Hand-over after the visit to a contract packer of toys and small goods.

They run their own lines, and their own fitters pay for and do every repair. They want a six-axis industrial robot arm for the bench, with a two-jaw air gripper, to pick, turn and pack 57 mm puzzle cubes. Heavier tools follow later. With similar customers we expect to sell 1,200 a year.

What they need:
- Reach 653 mm from the base axis to the wrist centre. Payload 7 kg with the tool pointing down, 6 kg in any attitude.
- Repeatability of ±0.03 mm. No axis slower than 270°/s when it moves alone.
- At least 300° of swing at the base, and 105° of wrist bend either way with the gripper on.
- Arm and gripper together under 40 kg, so that two people can set it up.
- The pedestal is 225 mm wide and open at the back. The base must not overhang its sides. Four M10 bolts on a 160 mm square are already there.
- Tools fit ISO 9409-1-31.5-4-M5. They use up to three double-acting air circuits at 3.9 bar and ten signal wires.
- Our existing 200 V controller cabinet drives it.
- If the supply fails, the load stays where it is. If the control fails, the three large axes must be stopped mechanically, even from full speed.
- It must still know its position after a year switched off.
- Wearing items should be changed with the arm bolted down.
- Dry hall, cardboard dust, no washing down.

Cost aim: 6,500 euro to make, without the cabinet.

Our works welds, grinds, mills, turns, bends sheet, winds coils, paints and assembles. Outside we have forges, moulders, foundries of every kind, stampers, extruders, platers, and dealers in drives, gears and electronics.

The designer's answer:

**What 7 kg at full stretch asks of the joints**

1. **Link lengths.** J2 lies 75 mm ahead of J1. The upper arm is 270, the elbow offset 90 and the forearm 295. Reach is 75 + 270 + √(90² + 295²) = 653 mm. The offset leaves room for the J4 motor to hang back beside the J3 drive. The tool face is 80 from the wrist centre.

2. **Torques.** Stretched level, the payload alone loads J2 with 7 × 9.81 × 0.656 = 45 N m, J3 with 27 and J5 with 5.5. The links add the rest. The held values below are estimates still to be tested.

| N m | Held at worst | Rated | Peak | Reducer rating | Brake at joint |
|---|---|---|---|---|---|
| J1 | no weight | 85 | 255 | 118 | none |
| J2 | 98 | 114 | 330 | 137 | 156 |
| J3 | 44.5 | 45 | 135 | 63 | 123 |
| J4 | 7 | 16.5 | 43 | 21 | 27 |
| J5 | 7 | 16.5 | 37 | 18 | 26 |
| J6 | none on its axis | 7 | 18 | 7 | none |

J2's peak puts 330 / 0.036 / 12 = 760 N across each of its twelve M5 output screws. Crossed rollers take the tilting moments at the outputs. Their moment ratings must still be checked with the chosen supplier.

3. **Reducers.** One arc minute of backlash at J1 moves the wrist by 653 × 0.00029 = 0.19 mm, six times the repeatability asked for. That rules out ordinary planetary gears, so all six axes have strain wave reducers. Ratios keep the motors at or under 6,000 rpm: J2 needs 50 rpm × 100 × 60/50 = 6,000.

**Motors beside the joints, cables through them**

4. **Belts and hollow shafts.** A motor in line with its joint saves a belt but blocks the centre, and the cables must then loop outside. I set the motors of J1 to J4 beside their axes and run the harness through hollow reducers, 36 mm in bore at J1 and J2. Moulded liners keep it off the spinning shafts.

5. **J1.** The motor stands upright, 60 mm behind the axis and partly in the connector box. The foot stays 200 mm wide.

6. **One-sided upper arm.** An arm with two cheeks is stiffer. But the braked J2 motor lies across the turret and its cover reaches 96 mm to the right, so a second cheek would start outside that. One cheek on the left, on the reducer's own bearing, is narrower and lighter.

7. **J3.** Its braked motor is 50 + 27 + 20 = 97 mm long, and the upper arm is about 73 thick at the waist. The motor therefore goes into the elbow housing. Two gussets there tie the J4 bulkhead to the side walls.

**A wrist without wires**

8. **J5 and J6.** A J6 motor in the wrist would save a belt and a mitre pair, but it hangs 0.38 kg out there and takes its wires across a bending joint. Both motors sit in the forearm instead, 132 and 90 mm from J5. J6 runs through the J5 pivot by belt, cross shaft and mitre gears to a 50:1 cup set. Bending J5 therefore turns the flange by a fiftieth of the angle, which the controller corrects.

9. **Tool supply.** Three double-solenoid valves in the forearm feed six ports, beside a ten-pin socket. Two hoses and the two switch cables loop outside to the gripper. Its adapter is 18 mm thick, so the air elbows pass the forearm. The fork is scooped out for the adapter.

**When supply or control fails**

10. **Brakes.** J2 to J5 carry weight and have spring brakes. At J5, 0.32 × 80 = 26 N m holds against 7.

11. **Stops.** J1 meets a 12 mm pin in a urethane sleeve, 118 mm from the axis. The drive's peak gives 255 / 0.118 = 2.2 kN there. J2 and J3 have steel blocks with urethane pads that run in grooves of the upper arm.

12. **Memory.** An 8.5 Ah cell feeds the encoders: 8.5 / 0.0006 = 14,000 hours, or 19 months. Cell and board sit on their own plate at the rear. Four screws free it while the sockets stay in place.

13. **Belt changes.** The harness is four sections that part at plug plates behind the belts of J1, J2 and J4. The motor plates of J1 to J4 slide 3 mm inward to slacken a belt and 1 mm outward to tension it.

**How the pieces are made**

- **Six links:** aluminium A356, gravity die cast round sand cores, T6, then milled and painted. Milling hollow shells of 4 to 6 mm from solid wastes most of the block. Pressure die casting cannot hold a sand core, so the housings would have to be split. At 1,200 a year and this cost aim, iron dies win. Joint seats are bored after heat treatment.
- **Covers:** moulded ABS, 2 to 2.5 mm, drafted, with sunk screws. They have no gaskets, since nothing is washed down.
- **Motor plates of J1 to J4:** bare 5052, laser cut, lying on cast lugs so that heat reaches the castings.
- **Plug, connector, battery and wrist motor plates:** laser-cut steel, zinc plated.
- **Wrist shafts, collar and tool flange:** turned C45, blackened. The cam shaft's bearing seats are ground.
- **Turntable, hollow pulleys, adapter:** turned 6061. **Fingers:** 6061 bar, milled.
- **Liners:** moulded acetal. **Buffers:** moulded TPU.
- **Bought:** motors, reducers, belts, motor pulleys, bearings, mitre gears, seals, valves, connectors, cell and gripper.

J1 and J2 share reducer frame, pulleys, belt, motor plate, plug plate and liner, which also serves the cost aim.

**Assembly, from the bench upward**

1. Press the stop pin into the base. Fit the J1 reducer, liner, turntable and turret, then the J1 motor from below.
2. Fit the J2 reducer and its stop block from the left. The block goes on before the flange screws, while the flange can still turn. Fit the motor from the right.
3. Screw on the upper arm, then the elbow, built up beforehand with both its drives.
4. Screw on the forearm with a long driver through the fork, and cap that hole.
5. Fit wrist housing, J5 reducer, cam shaft, trunnion and bearing cartridge, then the flange unit with its picked shims.
6. Fit the wrist motors, rear plates and outlet plate. Clamp the harness at mid travel, measure the zeros, to which 3 mm gauge pins later bring the axes back, and close the covers.
7. Bolt the arm down and fit the gripper.

**Check against the brief**

The changes called for below are not yet in the model that follows. Those to J1, J2, J3, J6 and the gripper hold up its release.

| Target | Verdict |
|---|---|
| Reach 653 mm | Met |
| Payload 7 kg / 6 kg | To be tested; J3 has about 1 %, or 0.5 N m, in hand with 7 kg stretched out and its centre at the tool face. The J6 brake called for below takes 0.19 × 9.81 × 0.22 = 0.4 of that, which leaves none if the centre lies more than about 1 mm beyond the face. With 6 kg it may lie about 65 mm beyond; for more, J3 needs a 100:1 reducer, which gives 45 × 100 / 80 = 56 N m at 300°/s |
| ±0.03 mm | To be tested |
| 270°/s | Met with light loads, slowest axis 300, if the supplier allows the J2 reducer's input the 45 × 100 = 4,500 rpm that 270°/s takes. To be tested with heavy ones, for which the controller slows the axes; one that falls below 270 needs a larger motor |
| Swing 300° | Met, 340; the new J1 stops must leave 300 |
| Wrist bend 105° | Met, 120; the adapter then passes the fork by only about 1.4 mm |
| Under 40 kg | Met, 35.9 |
| Base within 225 mm, M10 on 160 | Met, 200 wide |
| Tool face, three air circuits, ten wires | Met: four M5 on 31.5, six ports, ten pins |
| 200 V cabinet | Met in voltage, as the motors are all 200 V. To be tested for the cabinet's six amplifiers (up to 2.8 A, 8.4 at peak), the encoders' serial bus, six valve outputs and four brake outputs, and a fifth for J6 |
| Load held without supply | Met on J2 to J5 if the current fails. Missed on J6 for a tool whose weight lies off its axis, and missed if the air fails, since nothing locks the jaws. The J6 motor needs a brake like J5's, 0.32 × 50 = 16 N m against the 7 rated; with it the motor would reach 44 + 24 + 16 − 39 = 45 mm to the left of the middle, and the J5 belt begins at 44.5, so this belt and its cover must move outward. The gripper needs a spring that holds the load by itself, yet lets 3.9 bar open the jaws |
| Stopped from full speed | J1 missed: its stop takes about 10 J of an estimated 76, so the controller must brake ahead of it. That fails with the control, so pieces that crush, and are renewed after such a stop, must replace the sleeve. They must be sized for full speed with 7 kg on, which adds up to 7 × (0.733 × 6.54)² / 2 = 80 J at 375°/s, and for the drive still pushing; their length will cost some of the 40° of swing to spare. J2 missed too: its pads are laid out for 32 J, and 7 kg adds up to 7 × (0.656 × 5.24)² / 2 = 41 J, so they must be enlarged for both and for the drive. At J3 the 7 kg adds up to 22 J, for which its pads must still be sized. Both then to be tested in the same case |
| One year switched off | Met by calculation with a new cell, 19 months; less by any time it has already stood switched off |
| Service while bolted down | Met for the cell. To be tested for the belts of J2 to J6 and the harness there. Missed for the J1 belt and the harness through J1, which are reached from under the base. Question to the buyer: may the pedestal's top get a round opening of 195 mm inside the bolts, so that the 192 mm bottom plate and then the J1 motor come out downward? It leaves only 15 mm at each side of the 225, so the top's stiffness must be checked first. |
| Cardboard dust | To be tested, as the covers have no gaskets; if dust reaches the belts, the seams need seals |
| 6,500 euro | Not costed; castings, shared J1 and J2 parts and standard drives serve it, but quotes must be in before release |

One more point is open: the outside hoses twist hard with J6 at ±360°. I treat them as a wearing item, but how far J6 may turn before the loop pulls tight or kinks must be worked out, and the controller must keep J6 within that while the gripper is on.

design.py (build123d, millimetres) builds the pieces and their assembly, and ends with product, the parts list, where each made piece names the folder of its shop programs. Its other words: bodies: what moves as one, the first standing still; joins: how the copies of a body hold; joints: a tree, each at 0 in the pose drawn; couples: gears, screws, belts and cables; order: each copy with the way it comes from, and how far; show: about six seconds of the product at work; stands: false if it is held, hung or bolted down; mounted: what a wall, door or bench holds; yearly: how many are made in a year; spec: the ratings, loads, sizes and flows of such a product; drives: what moves each axis; tools: tool points with their payload; harnesses: wires and cables with their ends, holds and runs, cut to length; tolerances: datums, sizes and fits that matter, by piece. Part 1 of 5:

FILE: design.py
"""Six-axis tabletop arm, 7 kg, 653 mm reach, with a two-jaw air gripper that holds a puzzle cube.

Each link is drawn in its own frame: x forward, y to the robot's left, z up or along the link.
"""

import itertools
import math
from collections import defaultdict
from functools import cache
from typing import NamedTuple

from build123d import *


class Cut(NamedTuple):
    """A machined feature along an axis, from its mouth to its floor.

    kind: face, pocket, teeth (size is an outline), recess, seat (a bored fit), counterbore, drill, ream, tap, tap through,
    slot (between two points) or edge (a break along the points).
    """

    kind: str
    axis: str
    mouth: float
    floor: float
    size: object
    points: tuple = ((0, 0),)


class Reducer(NamedTuple):
    """A hollow strain wave unit: its flange seats on z = 0, its output looks up."""

    frame: int
    flange: float
    thick: float
    circle: float
    screw: int
    body: float
    depth: float
    face: float
    tail: float
    bore: float
    shaft: float
    output: float
    output_circle: float
    hub: float
    hub_circle: float
    hub_screw: int
    dowel: int


class Motor(NamedTuple):
    """An AC servo motor: its flange seats on z = 0, its shaft looks up."""

    watts: int
    frame: float
    stack: float
    brake: float
    encoder: float
    shaft: float
    reach: float
    grams: int


class Stage(NamedTuple):
    """A belt stage from the joint's axis to the pinion of a motor at x = centres; mid and plate are heights."""

    pitch: int
    teeth: int
    pinion: int
    width: float
    centres: float
    mid: float
    plate: float
    thick: float


class Stop(NamedTuple):
    """A steel block on a reducer's flange, with a buffer on a foot at each side of its nose.

    angle, span, nose and buffer are degrees; so is overrun, how far past each limit a buffer is met. dowel is diameter and length.
    """

    angle: float
    span: float
    width: float
    foot: float
    height: float
    nose: float
    buffer: float
    buffer_thick: float
    overrun: float
    dowel: tuple


class Housing(NamedTuple):
    """The shrouded half of a connector, with panel ears: the mating plug's section, and how far its back stands off the plate."""

    kind: str
    width: float
    length: float
    back: float


def polar(radius, angle, centre=(0, 0)):
    return centre[0] + radius * math.cos(math.radians(angle)), centre[1] + radius * math.sin(math.radians(angle))


def ring(circle, count, start=0, centre=(0, 0)):
    return [polar(circle / 2, start + 360 * k / count, centre) for k in range(count)]


def corners(u, v, centre=(0, 0)):
    return [(centre[0] + a * u, centre[1] + b * v) for a, b in ((1, -1), (1, 1), (-1, 1), (-1, -1))]


# ---------------------------------------------------------------- Axes
SHOULDER = (75, 335)  # J2, ahead of J1 and above the bench
UPPER_ARM, ELBOW_OFFSET, FOREARM, FLANGE_FACE = 270, 90, 295, 80
POSE = {"J1": -9, "J2": 22, "J3": 149, "J4": 29, "J5": -61, "J6": 15}
LIMITS = {"J1": (-170, 170), "J2": (-100, 135), "J3": (-119, 166), "J4": (-190, 190), "J5": (-120, 120), "J6": (-360, 360)}
J3_AT, J4_AT = (0, UPPER_ARM), (-ELBOW_OFFSET, 0)

# ---------------------------------------------------------------- General
WALL, SKIN = 5, 2.5  # walls of castings and of moulded covers
DRAFT = math.tan(math.radians(1.5))
PRINT = 25  # how far a core reaches out of its opening
FIT, LEAD_IN = 0.02, 0.5  # comes off a spigot; chamfer at the mouth of a seat
GRIP, NIP = 0.01, 0.05  # interference of a pressed bearing ring; gap that lets screws clamp a ring
JOURNAL_GRIP, PIN_GRIP = 0.005, 0.02  # interference of a ground k5 journal, and of a dowel in a hole reamed under size
SEAM = 0.3  # gap round a sunk cover
GATE_FLAT = 0.5  # depth of the flat that keeps a gate's vestige off the wall of a close recess
PITCHES = {3: 0.5, 4: 0.7, 5: 0.8, 6: 1, 10: 1.5, 12: 1, 16: 1, 20: 1.5}
CLEAR = {3: 3.4, 4: 4.5, 5: 5.5, 6: 6.6}
HEADS = {3: (5.5, 2.5), 4: (7, 3), 5: (8.5, 4), 6: (10, 5), 10: (16, 8)}  # ISO 4762: head, key
BUTTONS = {3: (5.7, 1.65, 2), 4: (7.6, 2.2, 2.5)}  # ISO 7380: head, height, key
COUNTERSINK = 2.24  # ISO 10642: head over thread
WASHERS = {4: (4.3, 9, 0.8), 5: (5.3, 10, 1), 10: (10.5, 20, 2)}  # ISO 7089: bore, outside, thickness
KEYS = {14: (5, 16, 3, 2.3), 11: (4, 10, 2.5, 1.8), 8: (2, 8, 1.2, 1), 6: (2, 8, 1.2, 1)}  # DIN 6885 A, by shaft: width, length, depth in shaft and in hub
DOWELS = {3: 10, 4: 12, 5: 16}  # ISO 2338: length of a pin that stands half in each piece
PIN_TRAVEL = 0.5  # each way, of a dowel in its slot: the pilot centres the joint, and the dowel only clocks it
WELLS = {3: 7, 4: 8.5}  # screw wells in covers

# ---------------------------------------------------------------- Drives
SIZE_32 = Reducer(32, 147, 11, 132, 5, 115, 32.5, 25, -39.5, 36, 44, 97, 72, 50, 43, 4, 5)
SIZE_25 = Reducer(25, 115, 9, 102, 4, 90, 27.5, 21, -33.5, 29, 35, 76, 57, 42, 35.5, 3, 4)
SIZE_17 = Reducer(17, 84, 7, 74, 3, 64, 28.5, 20, -35.5, 19, 24, 54, 40, 31, 25, 3, 3)
REDUCERS = {"J1": SIZE_32, "J2": SIZE_32, "J3": SIZE_25, "J4": SIZE_17}
RATIOS = {"J1": 80, "J2": 100, "J3": 80, "J4": 50, "J5": 80, "J6": 50}
PILOT, LINER_FLANGE = 2, 3.5  # depth of an output's pilot, and of the liner's flange behind it
OUTPUT_WEB = {32: 9, 25: 7, 17: 6}  # metal under the output screws
PULLEY_WEB = {32: 12, 25: 8, 17: 8}
PULLEY_RECESS = {32: 5, 25: 4, 17: 3}
LINER_WALL, LINER_TIP = {32: 2, 25: 2, 17: 1.2}, {32: 31, 25: 22, 17: 16}  # the free end stays well clear of the pulley
STOPS = {"J2": Stop(255, 68, 15, 6, 20, 72, 16, 7, 0.7, (8, 40)), "J3": Stop(285, 60, 11, 4, 12, 10, 24, 8, 1.5, (5, 20))}
STOP_SCREW, STOP_DOWEL = 15, 30  # degrees from the middle of the nose
STOP_PLAY = 0.2  # of a stop's pins in flange and casting, whose holes are made apart, each to 0.05 on its pitch
BUFFER_ROOM, GROOVE_WEB = 1, {"J2": 5, "J3": 4}  # room on each side for a buffer to swell; metal behind the groove that a stop runs in
GAUGE_PIN = 3  # a pin through two holes brings an axis back to the zero that was measured at the works
GAUGE_HOLES = {"J1": polar(53, 270), "J2": polar(53, 270), "J3": polar(41.5, 246), "J4": (-27, 36), "J5": polar(36.5, 215), "J6": (0, -28.25)}  # from the axis
MOTORS = {
    "J1": Motor(400, 60, 68, 0, 20, 14, 24, 1200),
    "J2": Motor(400, 60, 68, 27, 20, 14, 24, 1600),
    "J3": Motor(200, 60, 50, 27, 20, 11, 18.5, 1200),
    "J4": Motor(100, 38, 52, 24, 16, 8, 17.5, 650),
    "J5": Motor(100, 38, 52, 24, 16, 6, 12, 650),
    "J6": Motor(80, 38, 44, 0, 16, 6, 13, 380),
}
MOTOR_FACES = {60: (78, 50, 70, 4), 38: (51, 30, 45, 3)}  # over the corners, pilot, bolt circle, screw
BRAKE_TORQUES = {60: 1.3, 38: 0.32}  # N m that a motor's brake holds without supply, by frame
MOTOR_FLANGE, BUS_SOCKET = 6, 5  # the encoder's two sockets lie this far from its middle
MOTOR_TURN = {"J1": 90, "J2": 90, "J3": 120, "J4": 162, "J5": 8, "J6": 168}  # the way the sockets look
MAIN_STAGE = Stage(3, 60, 50, 15, 60, -43, -52, 6)
STAGES = {
    "J1": MAIN_STAGE,
    "J2": MAIN_STAGE,
    "J3": Stage(3, 52, 44, 9, 54, -35.5, -42.5, 5),
    "J4": Stage(3, 40, 24, 6, 35.2, -39.5, -47.5, 5),
    "J5": Stage(2, 24, 24, 6, 132, 47.5, 43, 3),  # the braked motor reaches from cover to cover, so it lies behind the J6 belt
    "J6": Stage(2, 24, 24, 6, 90, 47.5, 42, 3),
}
BELT_FORMS = {3: (0.8, 0.38, 1.28, 0.91, 0.28), 2: (0.38, 0.25, 0.76, 0.56, 0.15)}  # HTD 3M, GT2: back, land, depth, root radius, tip radius
BELT_FLANK = 15
MOTOR_WAY = {"J1": 180, "J2": 210, "J3": 120, "J4": -72, "J5": -82, "J6": -78}  # from the axis to the motor
MAIN_LUGS = [polar(48, a) for a in (67.5, 157.5, 202.5, 292.5)]
J3_LUGS = [polar(42, a) for a in (85, 180, 275)]
J4_LUGS = [(-114, -33), (-82, 39), (-121, 25)]  # on the elbow
J4_POSTS = [[(-117, -30, 9), (-105, -38, 8)], [(*J4_LUGS[1], 7)], [(*J4_LUGS[2], 7)]]  # cast on the bulkhead; they lead the motor's heat into the housing
SLACKEN, TAKE_UP = 3, 1  # travel of a motor plate in its slots, toward the joint and away from it
BRACKET_LEG, BRACKET_FOOT, BRACKET_HEIGHT, BRACKET_WIDTH, BRACKET_THICK = -22, -47.5, 58, 24, 4  # holds the harness behind J1 and J2
BRACKET_SCREWS, BRACKET_CLIP = [(-40.5, -5.5), (-40.5, 5.5)], (6.5, 51)
CLIP, CLIP_BAND, CLIP_LEG = 9, 1.2, 8
# The harness parts at a plug plate behind the belts of J1, J2 and J4: standoffs, hose union, and each plug's housing and place
STANDOFF, STANDOFF_STUD, PLUG_PLATE, UNION_HALF = 45, 8, 2, 14
MAIN_STANDOFFS, MAIN_UNION = [(45, -37.5), (-22, -28)], (-9, -46)
MAIN_PLUGS = {"power": ("Power housing", (19, -38)), "signals": ("Signal housing", (6.5, -38))}
J4_STANDOFFS, J4_UNION = [(-114, 38), (-68, 44)], (-70, 27)
PLATE_PLUGS = {
    "J1": {"shoulder": ("Shoulder housing", (-8, -29.5)), **MAIN_PLUGS},
    "J2": MAIN_PLUGS,
    "J4": {"power": ("Wrist power housing", (-84.5, 27)), "signals": ("Wrist signal housing", (-97, 31))},
}
HOUSINGS = {  # their cavities take the plugs of these series; the contacts and their cells are not drawn
    "Shoulder housing": Housing("Mini-Fit 2x2", 9.6, 9.6, 12),
    "Power housing": Housing("Micro-Fit 2x8", 6.9, 24.9, 7),
    "Signal housing": Housing("DF11 2x13", 5, 28, 4),
    "Wrist power housing": Housing("Micro-Fit 2x4", 6.9, 12.9, 7),
    "Wrist signal housing": Housing("DF11 2x10", 5, 22, 4),
}
SHROUD_WALL, SHROUD_MOUTH, WINDOW_PLAY = 1.1, 9, 0.15  # round the mating plug; how far the mouth reaches through the plate; on each side of a housing
EAR_WIDTH, EAR_GAP, EAR_THICK, EAR_BARB = 4, 0.8, 0.8, 0.65  # the sprung ear at each end of a housing
CATCH = (2.4, 1.2)  # width and height of the ramp that the plug's latch hooks over

# ---------------------------------------------------------------- Base
FOOT, FOOT_TOP, FOOT_CORNER, BOLT_SEAT = 100, 20, 17, 16
FOOT_BOLTS = corners(80, 80)
BENCH = 12  # height of the bench top: the foot bolts go this far into it and end at z = 0
FOOT_DOWELS = [(60, 88), (60, -88)]
COLUMN, RIM, BASE_TOP = 96, 100, 196.5
J1_SEAT, DECK = 160, 12
BOX_BACK, BOX_HALF, BOX_LOW, BOX_HIGH = -133, 62, 12, 128
BOX_CEILING = [(BOX_BACK + 11, BOX_HIGH - 3), (-55, BOX_HIGH + 12)]  # it rises with the roof, so that the wall stays even
PANEL_MID, PANEL_THICK = (0, 70), 4
PANEL_HALF, PANEL_SPLIT = (59, 56), 3  # the sockets are on the plate to the left of the split, cell and board on that to the right
PANEL_SCREWS, BATTERY_PLATE_SCREWS = corners(22, 50, (31, PANEL_MID[1])), corners(25, 50, (-28, PANEL_MID[1]))
STOP_AT, STOP_EAR, STOP_SLEEVE = (-118, 0), 15, (22, 10)  # the J1 stop: its place, half the width of its ear, diameter and height of its buffer
STOP_PIN = (12, 32)  # hardened, pressed into the ear
FLOOR_PLATE, FLOOR_RECESS, FLOOR_THICK = 192, 5, 2
FLOOR_SCREWS = [polar(84, a) for a in (22.5, 112.5, 247.5, 337.5)]
BASE_EARTHS, BASE_EARTH_FACE = [polar(78, 75), polar(78, 60)], 16  # bosses for the earth wires
TURRET_CIRCLE = 162
MAIN_SOCKET, USER_SOCKET, AIR_INLET, EARTH_SCREW = (28, 88), (36, 44), (12.5, 37), (10, 56)
SOCKETS = {"main": (36, 46, 18), "user": (20, 29, 11)}  # barrel, flange, half the screw pitch
BOARD, BOARD_AT, BOARD_POST, BOARD_THICK = (38, 42), (-28, 48), 8, 1.6
BOARD_HOLES = corners(15, 17)
BATTERY, BATTERY_CLIP, BATTERY_AT, BATTERY_PITCH = (25.8, 50), 25, (-23.5, 98), 26  # a C cell in two clips of the size below it

# ---------------------------------------------------------------- Turret
TURRET_FOOT, TURRET_FLANGE, TURRET_BORE = 198, 12, 140
NECK = [  # z, rear, front, half width, fullness at the rear and in front
    (198, -101, 101, 101, 0.552, 0.552),
    (215, -101, 101, 101, 0.552, 0.552),
    (234, -101, 101, 101, 0.552, 0.552),
    (247, -97, 101, 94, 0.56, 0.6),
    (257, -85, 103, 79, 0.62, 0.72),
    (271, -71, 110, 63, 0.7, 0.88),
    (292, -53, 126, 56, 0.76, 0.92),
    (330, -22, 130, 54, 0.8, 0.9),
    (368, 28, 124, 50, 0.8, 0.8),
]
BARREL, MOTOR_BAY = 72, (14, 292, 49)
TURRET_RIGHT, TURRET_LEFT, SHOULDER_RING = -60, 69.5, 81
J2_SEAT, ARM_SWEEP = 82, 108.5  # the skirt is scooped out where the upper arm swings past, to the end of its buffers' stroke
ARM_SHELF, ARM_SHELF_FALL = 239, 6  # height of the skirt under the upper arm, and the degrees by which it falls to the rear
LUG_REACH, LUG_HALF, LUG_EDGE = 121, 8, 2
NECK_BLEND, LUG_BLEND, PAD_BLEND = 10, 3, 1.5  # where the barrel, the lug and the plug's boss flow into the skirt
EYE_PAD, EYE_PITCH, SIDE_PLUG, PAD_FACE = (-18, 220), 30, (-15, 220.5), 103
EYE_OVAL, SKIRT_HOLE = (25, 14), (-2, 202)
TURRET_EARTHS, TURRET_EARTH_FACE = [polar(56, 102, SHOULDER), polar(56, 82, SHOULDER)], -40
TURRET_COVER_TOP = -96
TURRET_COVER_SCREWS = [(10, 251), polar(64, -25, SHOULDER), polar(64, 55, SHOULDER), polar(64, 135, SHOULDER)]

# ---------------------------------------------------------------- Upper arm
ARM = [  # z, half width, top, lean, rise of the crown, corner down and across
    (0, 81, 168, 3, 11, 9, 8),
    (40, 79, 166, 5, 10, 11, 10),
    (80, 73, 162, 10, 7, 15, 14),
    (140, 64, 155, 11, 4, 18, 16),
    (200, 61, 150, 8, 3, 19, 15),
    (240, 64, 150, 9, 4, 32, 18),
    (UPPER_ARM, 66, 150, 9, 5, 42, 20),
]
ARM_BASE, SHOULDER_FACE, WAIST_FACE, ELBOW_FACE, WAIST_BLEND = 55, 71, 80, 63, 50
SHOULDER_COVER, SHOULDER_LEDGE, ARM_COVER, ARM_LEDGE = 75, 148, 44, 136
SHOULDER_SCREWS = ring(135, 3, -90)[:1] + [polar(67.5, 58), polar(67.5, 122)]
ARM_SCREWS = [(0, 307), (29, 224), (-29, 224)]
ARM_BOSSES, ARM_BOSS_TOP, ARM_BOSS_BLEND = [(51, 204), (-51, 204)], 143, 4
ARM_EARTHS, ARM_EARTH_FACE = [(-44, 30), (44, 30)], 125
ARM_CLIPS = [(125, 54), (116, 230)]  # height and place of the harness clips

# ---------------------------------------------------------------- Elbow
HOOD = [  # as for the upper arm; top is measured from J3
    (-102.5, 7, 80, 1, 0.5, 4, 3),
    (-100.5, 33, 108, 5, 2, 11, 10),
    (-97, 42, 117, 7, 3, 12, 12),
    (-88, 48, 123, 8, 3, 13, 13),
    (-68, 54, 129, 8, 4, 14, 13),
    (-35, 58, 134, 5, 4, 13, 12),
    (20, 58, 137, 3, 4, 12, 11),
    (109, 58, 137, 2, 4, 12, 11),
]
HOOD_SEAM, TRAY_FLOOR, ELBOW_FRONT = 66, 41, 109
HOOD_ARCH, HOOD_ARCH_LEAN = SIZE_17.flange / 2 + 1, 4  # over the J4 reducer: radius, and the degrees by which its legs spread
ELBOW_BARREL, ELBOW_RIGHT, ELBOW_LEFT = 64, -59, 61.5
J3_SEAT, J4_SEAT, BULKHEAD_BACK = 80, 99, 88.5
GUSSET, GUSSET_INSIDE = [(-120, 89), (-52, 49, 3), (-52, 72, 15), (-38, 89)], 48  # from the bulkhead into each side wall: its outline and its inner face
BULKHEAD_HALF = (53.7, 51)  # at the seam and at the shelf
J3_MOTOR = polar(STAGES["J3"].centres, MOTOR_WAY["J3"])
HOOD_REAR_SCREWS, HOOD_FRONT_SCREWS, HOOD_SHELF = [(29, -76), (-29, -76)], [(43, 93.5), (-43, 93.5)], 122
BADGE, BADGE_FACE = (28, 14), 137.5
ELBOW_COVER_TOP = -69
ELBOW_COVER_SCREWS = [polar(57.5, 225), polar(57.5, 340), (-25, 86)]
ELBOW_CLIP = (-55, -9, -46)
ELBOW_EARTHS, ELBOW_EARTH_FACE = [(8, -68), (38, -52)], -57

# ---------------------------------------------------------------- Forearm
FORE_REAR, FORE_SIDE, FORE_HALF, FORK, FORK_RIM = -185, 43, 55, 33, 3
FORE_EDGE = (42.5, 45, 44, 51, 46)  # at a side: tip radius, top's swell and end, belly's swell and end
FORE_MIDDLE = (45, 53, 47, 72, 49)
CROTCH, SCOOP, CROTCH_HOLE, CAP_FACE = 41.5, 37, 47, 52  # the scoop stays as cast, and lets the gripper's adapter pass with J5 at its limits
CHEEK_SEAT = 39  # the flange of the J5 reducer lies on this
FORE_SCREWS = [((0, 38.5), 90), ((-40, -61), 180), ((43, -61), 0), ((-40, -177), 180), ((42.5, -177), 0)]  # and the way out
FORE_COVER = [(43, 0), (47.5, 0.3), (49.3, 1.6), (54.2, 13), (FORE_HALF, 17)]  # height, inset
FORE_COVER_WALL = 2
FORE_COVER_INSIDE = [(42, 2), (47.2, 2.3), (47.8, 2.9), (52.3, 13.6), (53, 17.2)]
WRIST_PLATE_EAR = (-7, -33)  # it points back at J5; at J6 it points forward, and its screw is reached between the belt's spans
WRIST_PLATE_SCREWS = [(-27, 12), (-27, -12), WRIST_PLATE_EAR]  # from the motor's axis
MOTOR_WINDOW = (-21.5, 20.5, 21, 5)  # from the motor's axis: toward the top, toward the belly, to each end; corner radius
LEFT_HATCH, RIGHT_HATCH, HATCH_TOP, HATCH_BELLY, HATCH_CORNER = (-104, -70), (-142, -107), -32, 38, 8  # the motors' plugs are reached through them
OUTLET_FACE, OUTLET_THICK, OUTLET_MID = -49, 4, (0, -116)
OUTLET_SCREWS = [(-9, -83), (23, -83), (26, -105), (23, -149), (-9, -149), (-26, -132), (-26, -104)]
OUTLET_WINDOWS = [(-6, 22, -144, -88, 4), (-22.5, 0, -129, -107, 10)]  # for the valves and for the socket
GUIDE_HOLES, GUIDE_FACE = [(18, -164), (-18, -164)], -47.5  # for the user's cable guides
FORE_EARTH = (-12, -176)  # on the right side, behind its hatch
DRESS_CLIP, DRESS_POST, DRESS_POST_AT, DRESS_WAY = 8, (40, 10), OUTLET_SCREWS[5], 170  # the tool loop is clamped on a post behind the plug: its length and stud
AIR_PORTS = [(y, z) for z in (-127, -115, -103) for y in (4.5, 15.5)]
EXHAUST = (15, -137.5)
VALVE_SCREWS, VALVE_HEIGHT, TOOL_SOCKET = [(10, -93), (4.5, -138)], 28, (-13, -118)
PORT_SEAL, PORT_SEAL_DEPTH, AIR_STUD = 8, 0.75, 3.5  # recess for an O-ring 6 x 1; length of a fitting's thread
TIE_POST, TIE_LENGTH = (-19, -148), 40  # the harness is tied to it
TIE_ACCESS = 14  # cored in the opposite wall, for the post and its socket
WRIST_CAP, WRIST_CAP_SUNK = 32, 0.6
CHEEK_RING, CHEEK_FLANGE, CHEEK_CIRCLE, CHEEK_RECESS, CHEEK_TOP = 51, 65, 58, 40.5, 43.7  # the cartridge of the wrist bearing
CHEEK_SCREWS, CHEEK_JACKS = ring(CHEEK_CIRCLE, 3, MOTOR_WAY["J6"] + 60), ring(CHEEK_CIRCLE, 2, MOTOR_WAY["J6"] + 90)

# ---------------------------------------------------------------- Wrist
DRUM, DRUM_HALF, NOSE, NOSE_FACE = 40, 32, 63, 47
J5_FLANGE, J5_CIRCLE, J5_BODY, J5_OUTPUT, J5_OUTPUT_CIRCLE, J5_FACE, J5_DOWEL = 70, 63, 56, 40, 27, 16, 3
TRUNNION_CIRCLE, TRUNNION_PILOT, TRUNNION_FLANGE, GEAR_ROOM = 40, 46, (25, 29), 34
WRIST_BEARING, SHAFT_BEARING, NOSE_BEARING, FLANGE_BEARING = (30, 47, 9), (8, 22, 7), (4, 9, 4), (25, 41, 8)  # bore, outside, width
MITRE_MODULE, MITRE_TEETH, MITRE_FACE, MITRE_BACK, MITRE_HUB = 0.8, 20, 3.7, 16, 12
MITRE_PIN, MITRE_PIN_AT = 2, 13
SHAFT_END, SHAFT_COLLAR, SHAFT_SHOULDER, PULLEY_END = 6, 18, 19, 52  # under the hubs; where the first bearing starts; bore behind it; end of a belt shaft
PULLEY_SHIM = (SHAFT_END + 0.1, 12, FORE_SIDE - 1, FORE_SIDE)  # DIN 988, between the cross shaft's pulley and the inner ring behind it: bore, outside, from, to
RETAINER, RETAINER_THICK, RETAINER_SCREWS = (18, 13.5), 1.5, ring(29, 2)
RETAINER_SEAT = SHAFT_COLLAR + SHAFT_BEARING[2]
SPLINE, SPLINE_WIDTH, SPLINE_CIRCLE, SPLINE_SEAT, CUP_DEPTH, CUP_BOSS, CUP_CIRCLE, CUP_BORE = 50, 6, 44, 38, 18.5, 3, 17, 11
SPLINE_PILOT, COLLAR_SPIGOT = (38, 2), 50.4  # the spline's own boss centres it in the collar; only the collar's spigot fits the housing
NOSE_FLOAT = 0.6  # the 608 locates the cam shaft; the nose bearing slides in its seat, this far off the floor
TRUNNION_FLOAT = 0.5  # the J5 reducer locates the wrist; the far bearing slides on the trunnion, this far off the shoulder
SHIM, CAP_SHIM, FLANGE_SHIM = 0.1, (36, 40), (26, 30)  # one on each ring of the flange bearing, picked so that its clamp has the gap NIP
CAM_HUB, SPIGOT_END = SPLINE_SEAT - 10, SPLINE_SEAT + CUP_DEPTH - CUP_BOSS + 0.5
CIRCLIP_GROOVE = (5.7, SPLINE_SEAT, SPLINE_SEAT + 0.8)  # DIN 471 for 6 mm: root, from, to
CIRCLIP = (0.7, 1.3, 2.7, 2.4, 1.5, 1.2)  # thickness, width of the ring, height and width of a lug, gap, plier holes
COLLAR, BEARING_LOW, COLLAR_TOP, NOTCH_FLOOR, CAP_STEP, CAP_TOP, COLLAR_CIRCLE = 64, 59, 62, 65.3, 68.5, 72.5, 56.5
TOOL_SPIGOT, TOOL_RECESS, TOOL_CIRCLE, TOOL_PIN_DEPTH = 40, 20, 31.5, 7  # ISO 9409-1-31.5-4-M5
TOOL_NECK = 34.5  # backs the flange's blind threads against the grease room
# The cup set, the flange bearing and the mitre pair are packed with strain wave grease as they go in; the other reducers come filled

# ---------------------------------------------------------------- Gripper
GRIPPER, GRIPPER_BACK, GRIPPER_FRONT, JAW_TOP, JAW_WIDTH, JAW_STROKE = 70, 98, 150, 153, 14, 6
GRIPPER_SCREWS, GRIPPER_SCREW_SEAT, GRIPPER_CAP = corners(14, 24), 140, (42, 1)
GRIPPER_PORTS, GRIPPER_PLUG = [(-12, 110), (12, 130)], (6, 106)  # angle, height; the sunk plug closes a cross drilling
GRIPPER_CLIP, GRIPPER_CLIP_WAY = 102, -135  # the tool loop is clamped to a bracket thread at this height, where it passes the forearm
SWITCHES = [(155, 116), (205, 110)]  # angle, height: one sees the piston with the jaws open, the other on the cube
FINGER_SCREWS, FINGER_FOOT, FINGER_TIP = [(0, 13), (0, 23)], 159, 210
FINGER_WIDTH, FINGER_DEPTH, FINGER_CORNER, FINGER_MID = 20, 32, 1, (0, 23.5)
CUBE, CUBE_MID = 57, 204


# ================================================================ Shapes and features
def spot(side, level, point=(0, 0), angle=0):
    """The place on a face that looks toward side ("+Z", "-Y", ...): z out of the face, x turned by angle."""
    k = "XYZ".index(side[1])
    lift = lambda pair, third: (*pair[:k], third, *pair[k:])
    return Plane(lift(point, level), lift(polar(1, angle), 0), lift((0, 0), int(side[0] + "1"))).location


def lay(shape, axis, level):
    """An outline laid square to an axis; its coordinates are the other two, in their order."""
    return {"X": Plane.YZ.offset(level), "Y": Plane.XZ.offset(-level), "Z": Plane.XY.offset(level)}[axis] * shape


def hull(circles, inset=0):
    """The outline round circles (u, v, radius), listed anticlockwise."""
    circles = [(u, v, r - inset) for u, v, r in circles]
    if len(circles) == 1:
        return Face(Wire.make_circle(circles[0][2], Plane((*circles[0][:2], 0))))
    pairs = list(zip(circles, circles[1:] + circles[:1]))
    ways = [math.degrees(math.atan2(b[1] - a[1], b[0] - a[0]) - math.acos((a[2] - b[2]) / math.dist(a[:2], b[:2]))) for a, b in pairs]
    edges = []
    for (a, b), before, way in zip(pairs, ways[-1:] + ways, ways):
        edges.append(Edge.make_three_point_arc(*(polar(a[2], before + (way - before) % 360 * f, a) for f in (0, 0.5, 1))))
        edges.append(Edge.make_line(polar(a[2], way, a), polar(b[2], way, b)))
    return Face(Wire(edges))


def oblong(u0, u1, v0, v1, r):
    """The corner circles of a rounded rectangle."""
    return [(u1 - r, v0 + r, r), (u1 - r, v1 - r, r), (u0 + r, v1 - r, r), (u0 + r, v0 + r, r)]


def outline(points):
    """A polygon; a third number rounds that corner."""
    face = Face(Wire.make_polygon([p[:2] for p in points]))
    for u, v, *radius in points:
        if radius:
            face = face.fillet_2d(radius[0], [face.vertices().sort_by_distance((u, v, 0))[0]])
    return face


def hexagon(flats):
    return outline(ring(flats / math.cos(math.pi / 6), 6))


def prism(face, axis, start, end):
    return Solid.extrude(lay(face, axis, start), spot("+" + axis, end - start).position)


def rod(d, axis, start, end, point=(0, 0), taper=0):
    """A cylinder along an axis; with taper it widens toward its end."""
    plane, length = Plane(spot(("+" if end > start else "-") + axis, start, point)), abs(end - start)
    return Solid.make_cone(d / 2, d / 2 + taper * length, length, plane) if taper else Solid.make_cylinder(d / 2, length, plane)


def profile(points):
    """The half section of a round piece, from (diameter, z) corners."""
    return Plane.XZ * outline([(d / 2, *rest) for d, *rest in points])


def stack(circles, axis, levels):
    """A solid through one outline, drawn in by an inset at each (level, inset)."""
    return Solid.make_loft([lay(hull(circles, inset), axis, level).outer_wire() for level, inset in levels], ruled=True)


def drafted(circles, right, left):
    """A block across y, with draft to both sides of the parting at y = 0."""
    return stack(circles, "Y", [(y, abs(y) * DRAFT) for y in (right, 0, left)])


def blend(rows, count, level=False):
    """Rows at even steps on smooth curves through the given ones; level: they leave both ends square."""
    steps = [math.hypot(b[0] - a[0], max(abs(v - u) for u, v in zip(a[1:3], b[1:3]))) for a, b in zip(rows, rows[1:])]
    rates = [[(v - u) / h for u, v in zip(a, b)] for a, b, h in zip(rows, rows[1:], steps)]
    first, last = ([r[0]] + [0] * (len(r) - 1) if level else r for r in (rates[0], rates[-1]))
    slopes = [first, *([2 * p * q / (p + q) if p * q > 0 else 0 for p, q in zip(a, b)] for a, b in zip(rates, rates[1:])), last]
    out = []
    for i in range(count):
        s, k = i * sum(steps) / (count - 1), 0
        while k < len(steps) - 1 and s > steps[k]:
            s, k = s - steps[k], k + 1
        t, h = s / steps[k], steps[k]
        weights = ((1 + 2 * t) * (1 - t) ** 2, t * t * (3 - 2 * t), t * (1 - t) ** 2 * h, t * t * (t - 1) * h)
        out.append([sum(w * v for w, v in zip(weights, column)) for column in zip(rows[k], rows[k + 1], slopes[k], slopes[k + 1])])
    return out


def arch(place, base, half, top, lean, rise, down, across):
    """Half a section: a leaning wall, a round corner and a crown."""
    foot, knee, apex = Vector(half, base), Vector(half - lean, top - rise), Vector(0, top)
    brow = Vector((knee.X - across) / 2, top)
    a, b = knee + (foot - knee).normalized() * down, knee + (brow - knee).normalized() * across
    return [Edge.make_bezier(*(place(p.X, p.Y) for p in poles)) for poles in ((foot, a), (a, knee, b), (b, brow, apex))]


def vault(rows, base, place):
    """A solid through arched sections that stand on a flat base."""
    wires = []
    for z, *sizes in rows:
        left, right = (arch(lambda u, v: place(way * u, v, z), base, *sizes) for way in (1, -1))
        wires.append(Wire([*left, *right[::-1], Edge.make_line(right[0] @ 0, left[0] @ 0)]))
    return Solid.make_loft(wires)


def machine(cuts):
    """Takes the machined features off the piece that is being built."""
    for kind, axis, mouth, floor, size, points in cuts:
        down = math.copysign(1, floor - mouth)
        if kind in ("face", "pocket", "teeth"):
            add(prism(size, axis, mouth, floor), mode=Mode.SUBTRACT)
            continue
        if kind == "slot":
            add(prism(hull([(*p, size / 2) for p in points]), axis, mouth, floor), mode=Mode.SUBTRACT)
            continue
        past = 2 * PITCHES[size] * down if kind == "tap through" else 0
        add([rod(size, axis, mouth, floor + past, p) for p in points], mode=Mode.SUBTRACT)
        if kind == "seat":
            add([rod(size, axis, mouth + LEAD_IN * down, mouth, p, 1) for p in points], mode=Mode.SUBTRACT)
        if kind == "ream":
            add([rod(round(size - 0.2, 1), axis, floor, floor + 0.5 * down, p) for p in points], mode=Mode.SUBTRACT)
        if kind == "tap":  # the drill goes two pitches deeper than the thread
            add([rod(size - PITCHES[size], axis, floor, floor + 2 * PITCHES[size] * down, p) for p in points], mode=Mode.SUBTRACT)


def reducer_seat(r, axis, seat, deep, centre=(0, 0), start=0, through=False):
    """The bore and the twelve threads that take a hollow reducer."""
    return [
        Cut("seat", axis, seat, seat - deep, r.body, [centre]),
        Cut("tap through" if through else "tap", axis, seat, seat - (deep if through else 2 * r.screw + 2), r.screw, ring(r.circle, 12, start, centre)),
    ]


def stop_holes(joint, spread, angle=0, centre=(0, 0)):
    return [polar(REDUCERS[joint].circle / 2, angle + way * spread, centre) for way in (-1, 1)]


def stop_deck(joint):
    """The height on a stop at which its screws and pins lie flush: on a long nose, or on the feet of a short one."""
    stop = STOPS[joint]
    return stop.height if stop.nose > 2 * STOP_DOWEL else stop.foot


def stop_seat(joint, seat, centre=(0, 0)):
    """Holes for the pins that go through a stop and the reducer's flange into the casting."""
    stop = STOPS[joint]
    d, length = stop.dowel
    return Cut("drill", "Y", seat, seat + REDUCERS[joint].thick + stop_deck(joint) - length - 1, d + STOP_PLAY, stop_holes(joint, STOP_DOWEL, stop.angle, centre))


def output_dowel(r, centre=(0, 0)):
    return ring(r.output_circle, 1, 0, centre)


def pin_slot(d, circle, axis, mouth, floor, centre=(0, 0)):
    """The slot for a dowel on a bolt circle; it points at the pilot."""
    return Cut("slot", axis, mouth, floor, d + FIT, ring(2 * PIN_TRAVEL, 2, 0, polar(circle / 2, 0, centre)))


def output_holes(r, centre=(0, 0)):
    return ring(r.output_circle, 12, 15, centre)


def gauge_hole(joint, axis, mouth, floor, centre=(0, 0)):
    return Cut("ream", axis, mouth, floor, GAUGE_PIN, turned([GAUGE_HOLES[joint]], 0, centre))


def earth_seats(axis, cast, face, points):
    """A bare spot face and a thread for each earth wire."""
    return [Cut("recess", axis, cast, face, 13, points), Cut("tap", axis, face, face + math.copysign(7.5, face - cast), 4, points)]


def output_seat(r, axis, mouth, face, centre=(0, 0)):
    """Where a link lies on a reducer's output: relief, pilot, room for the liner, cable hole, screw holes and dowel slot."""
    back = face + OUTPUT_WEB[r.frame] + 2
    relief = [Cut("recess", axis, mouth, face - PILOT, r.body + 2, [centre])] if mouth < face - PILOT else []
    return relief + [
        Cut("seat", axis, face - PILOT, face, r.output, [centre]),
        Cut("recess", axis, face, face + LINER_FLANGE, r.shaft + 10, [centre]),
        Cut("recess", axis, face + LINER_FLANGE, back, r.bore, [centre]),
        Cut("drill", axis, face, back, CLEAR[r.screw], output_holes(r, centre)),
        pin_slot(r.dowel, r.output_circle, axis, face, back, centre),
    ]


def turned(points, angle, centre=(0, 0)):
    return [polar(math.hypot(*p), angle + math.degrees(math.atan2(p[1], p[0])), centre) for p in points]


def spoke(point, centre, reach, r):
    """A lug from a screw outward, away from a centre."""
    return [(*point, r), (*polar(reach, math.degrees(math.atan2(point[1] - centre[1], point[0] - centre[0])), centre), r)]


def clip_screw(d=CLIP):
    return d / 2 + CLIP_LEG


def arc_slot(radius, start, end, width, centre=(0, 0)):
    with BuildSketch(mode=Mode.PRIVATE) as slot:
        SlotArc(Edge.make_three_point_arc(*(polar(radius, a, centre) for a in (start, (start + end) / 2, end))), width)
    return slot.face()


def oval(half_axes, grow=0, centre=(0, 0)):
    return Pos(centre) * Wire([Edge.make_ellipse(*(half + grow for half in half_axes))])


def motor_lug(point, centre, reach, r, axis, seat, top):
    """A lug from the wall, with a raised pad on which a motor plate slides."""
    return [prism(hull(spoke(point, centre, reach, r)), axis, seat + 1, top), prism(hull(spoke(point, centre, math.dist(point, centre) + 1, r)), axis, seat - 2, top)]


# ================================================================ Castings: outer body, cored room, machining
# The castings are A356, heat treated to T6 before they are milled
# Where two cast walls meet, the die maker rounds the corner with R 2 to 3
@cache
def base_body():
    edge, bow = FOOT - FOOT_CORNER, 2
    plan = [(edge - bow, -edge, FOOT_CORNER), (FOOT - 50, 0, 50), (edge - bow, edge, FOOT_CORNER)]
    with BuildPart() as foot:
        add(prism(hull(plan + [(-u, -v, r) for u, v, r in plan]), "Z", 0, FOOT_TOP + 1))
        roof = [(-110, 0), (110, 0), (110, FOOT_TOP - 2.2), (0, FOOT_TOP, 400), (-110, FOOT_TOP - 2.2)]
        add(prism(outline(roof), "X", -110, 110), mode=Mode.INTERSECT)
        fillet([e for e in foot.edges() if e.bounding_box().min.Z > 10 and e.length < 190], 2.5)
    with BuildPart() as box:
        add(drafted([(-60, BOX_LOW + 4, 4), (-60, BOX_HIGH + 14, 4), (BOX_BACK - 10, BOX_HIGH - 5, 4), (BOX_BACK - 10, BOX_LOW + 4, 4)], -BOX_HALF, BOX_HALF))
        split(bisect_by=Plane.YZ.offset(BOX_BACK))
        split(bisect_by=Plane.YZ.offset(-64), keep=Keep.BOTTOM)
        fillet([e for e in box.edges() if abs(e.center().Y) > BOX_HALF - 1 and e.bounding_box().size.X > 50], 6)
    ear = drafted([(-90, 156, 3), (-90, 205, 3), (STOP_AT[0] - 9, 205, 3), (STOP_AT[0] - 9, 174, 3)], -STOP_EAR, STOP_EAR)
    with BuildPart() as body:
        revolve(profile([(0, 2), (2 * COLUMN, 2), (2 * COLUMN, 168, 40), (2 * RIM, 188, 8), (2 * RIM, 215), (0, 215)]), Axis.Z)
        for boss, radius in ((box.part, 5), (ear, 4)):
            column = body.part
            add(boss)
            fillet(new_edges(column, boss, combined=body.part), radius)
        add(foot.part)
        revolve(profile([(0, 10), (2 * COLUMN + 5, 10), (2 * COLUMN + 5, FOOT_TOP - 2.5), (2 * COLUMN, FOOT_TOP + 1, 8), (2 * COLUMN, 30), (0, 30)]), Axis.Z)
        split(bisect_by=Plane.XY.offset(BASE_TOP), keep=Keep.BOTTOM)
    return body.part


@cache
def base_room():
    inside, bore, under, lug = 2 * (COLUMN - WALL), SIZE_32.body - 5, J1_SEAT - DECK, J1_SEAT + MAIN_STAGE.plate
    with BuildPart() as room:
        revolve(profile([(0, -PRINT), (176, -PRINT), (176, 14), (inside, 22), (inside, under, 4), (bore, under), (bore, J1_SEAT + 2),
                         (inside, J1_SEAT + 2, 3), (inside, 172), (inside + 4, 188), (inside + 4, BASE_TOP + PRINT), (0, BASE_TOP + PRINT)]), Axis.Z)
        add(prism(hull(oblong(-93, -60, -34, 34, 8)), "Z", -PRINT, BOX_HIGH + 1))  # way in for the motor
        add(Solid.make_loft([lay(hull(oblong(WALL - BOX_HALF, BOX_HALF - WALL, BOX_LOW + 7, z, 6)), "X", x).outer_wire() for x, z in BOX_CEILING]))
        add(prism(hull(oblong(-50, 50, 25, 115, 6)), "X", BOX_BACK - PRINT, BOX_BACK + 12))
        for point in turned(MAIN_LUGS, MOTOR_WAY["J1"]):
            add(prism(hull(spoke(point, (0, 0), COLUMN, 7)), "Z", lug - 2, lug + 17), mode=Mode.SUBTRACT)
        for point in BASE_EARTHS:
            add(prism(hull(spoke(point, (0, 0), COLUMN, 6)), "Z", BASE_EARTH_FACE - 1.5, BASE_EARTH_FACE + 12), mode=Mode.SUBTRACT)
        for point in FLOOR_SCREWS:
            add(prism(hull(spoke(point, (0, 0), COLUMN, 6)), "Z", FLOOR_RECESS - 2, 18), mode=Mode.SUBTRACT)
    return room.part


def base_cuts():
    lug = J1_SEAT + MAIN_STAGE.plate
    lugs = turned(MAIN_LUGS, MOTOR_WAY["J1"])
    return [
        Cut("recess", "Z", 0, FLOOR_RECESS, FLOOR_PLATE + 1),
        Cut("recess", "Z", lug - 3, lug, 26, lugs),
        Cut("tap", "Z", FLOOR_RECESS, FLOOR_RECESS + 8, 4, FLOOR_SCREWS),
        Cut("drill", "Z", 0, FOOT_TOP, 12, FOOT_BOLTS),
        Cut("ream", "Z", 0, FOOT_TOP, 6, FOOT_DOWELS),
        *earth_seats("Z", BASE_EARTH_FACE - 2, BASE_EARTH_FACE, BASE_EARTHS),
        Cut("recess", "Z", J1_SEAT + 3, J1_SEAT, SIZE_32.flange + 2),
        *reducer_seat(SIZE_32, "Z", J1_SEAT, DECK, through=True),
        Cut("drill", "Z", J1_SEAT + 3, J1_SEAT - DECK - 1, 11, ring(TURRET_CIRCLE, 8)),  # the turret's screws pass here
        Cut("counterbore", "Z", FOOT_TOP + 1, BOLT_SEAT, 23, FOOT_BOLTS),
        Cut("ream", "Z", BASE_TOP, BASE_TOP + STOP_SLEEVE[1] - STOP_PIN[1], STOP_PIN[0] - PIN_GRIP, [STOP_AT]),
        Cut("tap", "X", BOX_BACK, BOX_BACK + 7, 4, PANEL_SCREWS + BATTERY_PLATE_SCREWS),
        Cut("tap", "Z", lug, lug + 11, 5, lugs),
    ]


def make_base():
    with BuildPart() as base:
        add(base_body())
        add(base_room(), mode=Mode.SUBTRACT)
        machine(base_cuts())
    return base.part


def neck(wall):
    """The turret's skirt, flowing up into the barrel, with a facet on each side for the arm and the cover."""
    wires = []
    for z, rear, front, half, *fullness in blend(NECK, 22):
        sink = wall * min(max((z - NECK[1][0]) / 30, 0), 1)
        rear, front, half, z = rear + wall, front - wall - 1.5 * sink, half - wall, z - 0.6 * sink
        mid, edges = (rear + front) / 2, []
        for tip, k in zip((rear, front), fullness):
            edges += [Edge.make_bezier((tip, 0, z), (tip, k * y, z), (mid + k * (tip - mid), y, z), (mid, y, z)) for y in (half, -half)]
        wires.append(Wire(edges))
    left, right = TURRET_LEFT - 3 - wall, TURRET_RIGHT + 2 + wall
    with BuildPart() as skirt:
        add(Solid.make_loft(wires))
        with Locations(Pos(0, 0, ARM_SHELF - wall) * Rot(0, -ARM_SHELF_FALL, 0)):
            add(prism(outline([(left, 180), (left, 0, 4), (115, -3), (115, 180)]), "X", -150, 150), mode=Mode.SUBTRACT)
        add(prism(outline([(right, 420), (right, 242 - wall, 3), (-115, 235 - wall), (-115, 420)]), "X", -150, 150), mode=Mode.SUBTRACT)
        add(rod(2 * (ARM_SWEEP + wall), "Y", left, 115, SHOULDER, 0.05), mode=Mode.SUBTRACT)
    return skirt.part


TURRET_SIDE = [(*SHOULDER, BARREL), MOTOR_BAY]

@cache
def turret_body():
    with BuildPart() as collar:
        revolve(profile([(0, 46), (2 * BARREL - 8, 46), (2 * SHOULDER_RING, 58, 4), (2 * SHOULDER_RING - 0.6, TURRET_LEFT), (SIZE_32.flange - 1, TURRET_LEFT),
                         (SIZE_32.flange - 2, J2_SEAT), (0, J2_SEAT)]), Axis.Z)
    with BuildPart() as barrel:
        add(drafted(TURRET_SIDE, TURRET_RIGHT, 60))
        fillet(barrel.edges().group_by(Axis.Y)[-1], 8)
    with BuildPart() as lug:
        add(drafted([(LUG_REACH - 4, 185, 4), (LUG_REACH - 4, 210, 4), (90, 242, 4), (90, 185, 4)], -LUG_HALF, LUG_HALF))
        fillet([e for e in lug.edges() if abs(e.center().Y) > LUG_HALF - 0.1], LUG_EDGE)
        split(bisect_by=Plane.XY.offset(TURRET_FOOT))
    with BuildPart() as body:
        add(neck(0))
        for boss, radius in ((barrel.part, NECK_BLEND), (lug.part, LUG_BLEND), (rod(26, "Y", -PAD_FACE, -88, SIDE_PLUG, 0.1), PAD_BLEND)):
            skirt = body.part
            add(boss)
            fillet([e for e in new_edges(skirt, boss, combined=body.part) if abs(e.center().Y - TURRET_RIGHT) > 3], radius)  # but not at the cover's seat
        add(spot("+Y", 0, SHOULDER, 90) * collar.part)
        add(Solid.make_loft([lay(oval(EYE_OVAL, grow, EYE_PAD), "Y", y) for y, grow in ((84, 1), (PAD_FACE, 0))]))
    return body.part


@cache
def turret_room():
    lug = J2_SEAT + MAIN_STAGE.plate
    with BuildPart() as room:
        add(neck(WALL))
        split(bisect_by=Plane.XY.offset(TURRET_FOOT + TURRET_FLANGE))
        add(rod(2 * SHOULDER_RING - 6, "Y", 54, 90, SHOULDER), mode=Mode.SUBTRACT)
        add(prism(hull(TURRET_SIDE, WALL + 1), "Y", TURRET_RIGHT + 9, 54))
        add(prism(hull(TURRET_SIDE, 9), "Y", TURRET_RIGHT - PRINT, TURRET_RIGHT + 9))
        add(rod(SIZE_32.body - 5, "Y", 50, J2_SEAT + PRINT, SHOULDER))
        add(rod(TURRET_BORE - 5, "Z", TURRET_FOOT - PRINT, TURRET_FOOT + TURRET_FLANGE + 1))
        for point in turned(MAIN_LUGS, MOTOR_WAY["J2"], SHOULDER):
            add(motor_lug(point, SHOULDER, BARREL + 2, 7, "Y", lug, 56), mode=Mode.SUBTRACT)
        for point in TURRET_EARTHS:
            add(prism(hull(spoke(point, SHOULDER, BARREL, 6)), "Y", TURRET_EARTH_FACE - 1.5, TURRET_EARTH_FACE + 11), mode=Mode.SUBTRACT)
        add([rod(12, "Y", TURRET_RIGHT - PRINT, TURRET_RIGHT + 14, p) for p in TURRET_COVER_SCREWS], mode=Mode.SUBTRACT)
    return room.part


def turret_cuts():
    lug = J2_SEAT + MAIN_STAGE.plate
    lugs = turned(MAIN_LUGS, MOTOR_WAY["J2"], SHOULDER)
    top = TURRET_FOOT + TURRET_FLANGE
    return [
        Cut("seat", "Z", TURRET_FOOT, top + 0.5, TURRET_BORE),
        Cut("tap through", "Z", TURRET_FOOT, top, 6, ring(TURRET_CIRCLE, 8, -POSE["J1"])),
        *reducer_seat(SIZE_32, "Y", J2_SEAT, SIZE_32.depth + 1, SHOULDER),
        stop_seat("J2", J2_SEAT, SHOULDER),
        Cut("tap through", "Y", PAD_FACE, 88, 6, ring(EYE_PITCH, 2, 0, EYE_PAD)),  # for the transport eye
        Cut("drill", "Y", NECK[0][3], 95, 3, [SKIRT_HOLE]),
        Cut("recess", "Y", lug - 3, lug, 21, turned([(0.98 * x, 0.98 * y) for x, y in MAIN_LUGS], MOTOR_WAY["J2"], SHOULDER)),
        *earth_seats("Y", TURRET_EARTH_FACE - 2, TURRET_EARTH_FACE, TURRET_EARTHS),
        Cut("tap", "Y", TURRET_RIGHT, TURRET_RIGHT + 9, 4, TURRET_COVER_SCREWS),
        Cut("tap through", "Y", -PAD_FACE, -92, 20, [SIDE_PLUG]),
        Cut("tap", "Y", lug, lug + 11, 5, lugs),
    ]


def make_turret():
    with BuildPart() as turret:
        add(turret_body())
        add(turret_room(), mode=Mode.SUBTRACT)
        machine(turret_cuts())
    return turret.part


@cache
def arm_skin(wall):
    """The upper arm's sculpted shape, or what lies a wall inside it: a waisted middle between two round ends."""
    rows = [(z, half - wall, top - wall, lean, rise, down - wall / 2, across - wall / 2) for z, half, top, lean, rise, down, across in ARM]
    ends = []
    for (z, half, top, *sizes), way in ((rows[0], 1), (rows[-1], -1)):
        edges = arch(lambda u, v: Vector(u, v, z), ARM_BASE, half, top, *sizes)
        edges += [Edge.make_line((0, top, z), (0, ARM_BASE, z)), Edge.make_line((0, ARM_BASE, z), (half, ARM_BASE, z))]
        ends.append(Solid.revolve(Face(Wire(edges)), 180, Axis((0, 0, z), (0, way, 0))))
    return vault(blend(rows, 19, level=True), ARM_BASE, Vector).fuse(*ends)


SHOULDER_LID = [(0, 0, SHOULDER_COVER)]
ARM_LID = [(*ARM_SCREWS[1], 10), (*J3_AT, ARM_COVER), (*ARM_SCREWS[2], 10)]
ARM_ENDS = [("J2", (0, 0), SHOULDER_FACE, J2_SEAT, 1), ("J3", J3_AT, ELBOW_FACE, J3_SEAT, -1)]


@cache
def arm_body():
    def inner_side(x):
        waist = WAIST_FACE + abs(x) * DRAFT
        side = [(40, -100), (SHOULDER_FACE, -100), (SHOULDER_FACE, 84 - abs(x) / 10), (waist, 112, WAIST_BLEND), (waist, 168, WAIST_BLEND), (ELBOW_FACE, 203 + abs(x) / 10), (ELBOW_FACE, 350), (40, 350)]
        return lay(outline(side), "X", x).outer_wire()

    with BuildPart() as body:
        add(arm_skin(0))
        add(Solid.make_loft([inner_side(x) for x in (-90, 0, 90)], ruled=True), mode=Mode.SUBTRACT)
        for x, z in ARM_BOSSES:
            skin, boss = body.part, spot("+Z", z, (0.96 * x, ARM_BOSS_TOP - 6), 270 - math.copysign(45, x)) * Solid.make_sphere(9.5)
            add(boss)
            fillet(new_edges(skin, boss, combined=body.part), ARM_BOSS_BLEND)
    return body.part


def groove_floor(joint, seat):
    return seat + REDUCERS[joint].thick + STOPS[joint].height + 1


@cache
def arm_room():
    with BuildPart() as room:
        add(arm_skin(WALL))
        split(bisect_by=Plane.XZ.offset(-WAIST_FACE - WALL - 1), keep=Keep.BOTTOM)
        for joint, centre, face, seat, _ in ARM_ENDS:  # the webs that lie on the reducers
            r = REDUCERS[joint]
            add(rod(r.flange + 12, "Y", face, groove_floor(joint, seat) + GROOVE_WEB[joint], centre), mode=Mode.SUBTRACT)
            add(rod(r.output_circle + 12, "Y", face, seat + r.face + OUTPUT_WEB[r.frame] + 1.5, centre), mode=Mode.SUBTRACT)
        add(prism(hull(SHOULDER_LID, -WALL), "Y", SHOULDER_LEDGE - 7, 180), mode=Mode.SUBTRACT)
        add(prism(hull(ARM_LID, -WALL), "Y", ARM_LEDGE - 6, 180), mode=Mode.SUBTRACT)
        add([rod(16, "Y", 126, 180, p) for p in ARM_BOSSES], mode=Mode.SUBTRACT)
        for height, z in ARM_CLIPS:
            add(prism(hull([(0, z, 6), (clip_screw(), z, 6)]), "Y", 100, height + 1.5), mode=Mode.SUBTRACT)
        add([rod(12, "Y", 100, ARM_EARTH_FACE + 1.5, p) for p in ARM_EARTHS], mode=Mode.SUBTRACT)
        add(prism(hull(SHOULDER_LID, 13), "Y", SHOULDER_LEDGE - 8, 168 + PRINT))
        add(prism(hull([(14, 230, 9), (*J3_AT, 33), (-14, 230, 9)]), "Y", ARM_LEDGE - 7, 150 + PRINT))
        for joint, centre, face, seat, _ in ARM_ENDS:
            r = REDUCERS[joint]
            add(rod(r.flange - 3, "Y", face - PRINT, seat + r.thick + r.screw - 1, centre))
            add(rod(r.body - 3, "Y", face, seat + r.face - PILOT - 2, centre))
            add(rod(r.bore - 4, "Y", face, 125, centre))
    return room.part


def stop_groove(joint, centre, way):
    """The arc that the stop runs in; its ends meet the buffers just past the joint's limits."""
    stop, radius = STOPS[joint], REDUCERS[joint].circle / 2
    start, end = sorted(stop.angle + way * q for q in LIMITS[joint])
    past = stop.overrun + stop.nose / 2 + stop.buffer - math.degrees((stop.width + 1) / 2 / radius)
    return arc_slot(radius, start - past, end + past, stop.width + 1, centre)


def arm_cuts():
    inner, outer = [], []
    for joint, centre, face, seat, way in ARM_ENDS:
        r = REDUCERS[joint]
        heads, web = seat + r.thick + r.screw + 1, seat + r.face + OUTPUT_WEB[r.frame]
        inner += [Cut("recess", "Y", face, heads, r.flange + 2, [centre]), *output_seat(r, "Y", heads, seat + r.face, centre)]
        inner += [Cut("pocket", "Y", heads, groove_floor(joint, seat), stop_groove(joint, centre, way))]
        inner += [gauge_hole(joint, "Y", seat + r.face - PILOT, web + 4, centre)]
        outer += [Cut("recess", "Y", web + 4, web, r.output_circle + HEADS[r.screw][0] + 1, [centre])]
    for height, z in ARM_CLIPS:
        outer += [Cut("pocket", "Y", height + 2, height, hull([(0, z, 6.5), (clip_screw(), z, 6.5)])), Cut("tap", "Y", height, height - 7, 4, [(clip_screw(), z)])]
    return inner + [
        Cut("pocket", "Y", 170, SHOULDER_LEDGE, hull(SHOULDER_LID, -SEAM)),
        Cut("pocket", "Y", 152, ARM_LEDGE, hull(ARM_LID, -SEAM)),
        *outer,
        *earth_seats("Y", ARM_EARTH_FACE + 2, ARM_EARTH_FACE, ARM_EARTHS),
        Cut("recess", "Y", 150, ARM_BOSS_TOP, 11, ARM_BOSSES),
        Cut("tap", "Y", ARM_BOSS_TOP, ARM_BOSS_TOP - 8, 5, ARM_BOSSES),  # for the user's cable guides
        Cut("tap through", "Y", SHOULDER_LEDGE, SHOULDER_LEDGE - 7, 4, SHOULDER_SCREWS),
        Cut("tap through", "Y", ARM_LEDGE, ARM_LEDGE - 6, 3, ARM_SCREWS),
    ]


def make_upper_arm():
    with BuildPart() as arm:
        add(arm_body())
        add(arm_room(), mode=Mode.SUBTRACT)
        machine(arm_cuts())
    return arm.part


def hood_rows(wall):
    """The hood's sections, or those a wall inside; the rear end moves in with the wall."""
    rows = []
    for (z, half, top, lean, rise, down, across), tilt in zip(HOOD, (90, 78, 52, 25, 12, 3, 0, 0)):
        side, ahead = polar(wall, tilt)
        rows.append((z + ahead, half - side, top - side, lean, rise, down - side / 2, across - side / 2))
    return blend(rows, 30)


@cache
def hood_skin(wall):
    rear = lambda z: min(max(-z / 100, 0), 1)
    return vault(hood_rows(wall), HOOD_SEAM - bool(wall), lambda u, v, z: Vector(-v, u, z + rear(z) * (v - HOOD_SEAM) * DRAFT))


def tray_skin(wall):
    """The shallow underside that carries the hood's outline down to the barrel."""
    rows = []
    for z, half, *_ in hood_rows(wall):
        deep = (HOOD_SEAM - TRAY_FLOOR) * (half + wall) / HOOD[-1][1] - wall
        rows.append((z, half, deep, 0.5, deep / 4, deep / 2, deep / 2))
    return vault(rows, -PRINT * bool(wall), lambda u, v, z: Vector(v - HOOD_SEAM, -u, z))


ELBOW_SIDE = [(0, 0, ELBOW_BARREL), (*J3_MOTOR, 48)]
ELBOW_LID = [(0, 0, 62), (J3_MOTOR[0] + 4, J3_MOTOR[1] + 4, 40), (-50, 73, 15), (-50, 10, 15)]
J4_POST_END = J4_SEAT + STAGES["J4"].plate


def j4_posts():
    return [prism(hull(post), "Z", J4_POST_END - 1.5, BULKHEAD_BACK) - rod(SIZE_17.body + 3, "Z", 0, J4_SEAT, J4_AT) for post in J4_POSTS]


@cache
def gussets():
    """They stand inside the hood, and run out below the milled seam. The right one stays out of the J3 motor's way in."""
    low, high = BULKHEAD_HALF
    plan = [(-30, GUSSET_INSIDE), (-HOOD_SHELF, GUSSET_INSIDE), (-HOOD_SHELF, high), (-HOOD_SEAM, low), (-HOOD_SEAM, low + 2.5), (-30, low + 2.5)]
    left = prism(outline(GUSSET), "Y", 0, ELBOW_LEFT) & prism(outline(plan), "Z", 0, J4_SEAT)
    return [left, left.mirror(Plane.XZ) - prism(hull(ELBOW_LID, 6), "Y", ELBOW_RIGHT, 0)]


@cache
def elbow_body():
    shelf, (low, high) = HOOD_SHELF, BULKHEAD_HALF
    side = [(-60, low), (-HOOD_SEAM, low), (-shelf, high), (-shelf - 1, 35), (-130.5, 30)]
    bulkhead = [*side, (-133.5, 0), *((x, -y) for x, y in side[::-1])]
    with BuildPart() as barrel:
        add(drafted([*ELBOW_SIDE, (-49, 101, 6), (-80, 101, 6), (-80, -45, 6)], ELBOW_RIGHT + 4, 55))
        split(bisect_by=Plane.YZ.offset(-HOOD_SEAM + 6))
    with BuildPart() as body:
        add(tray_skin(0))
        add(barrel.part)
        add(stack(ELBOW_LID, "Y", [(ELBOW_RIGHT, 0), (-40, -0.5)]))
        add(stack(ELBOW_LID, "Y", [(40, -0.5), (ELBOW_LEFT, 0)]))
        add(rod(SIZE_25.flange - 2, "Y", J3_SEAT, ELBOW_LEFT - 1, taper=DRAFT))
        add(prism(outline(bulkhead), "Z", BULKHEAD_BACK, J4_SEAT))
        add(j4_posts() + gussets())
    return body.part
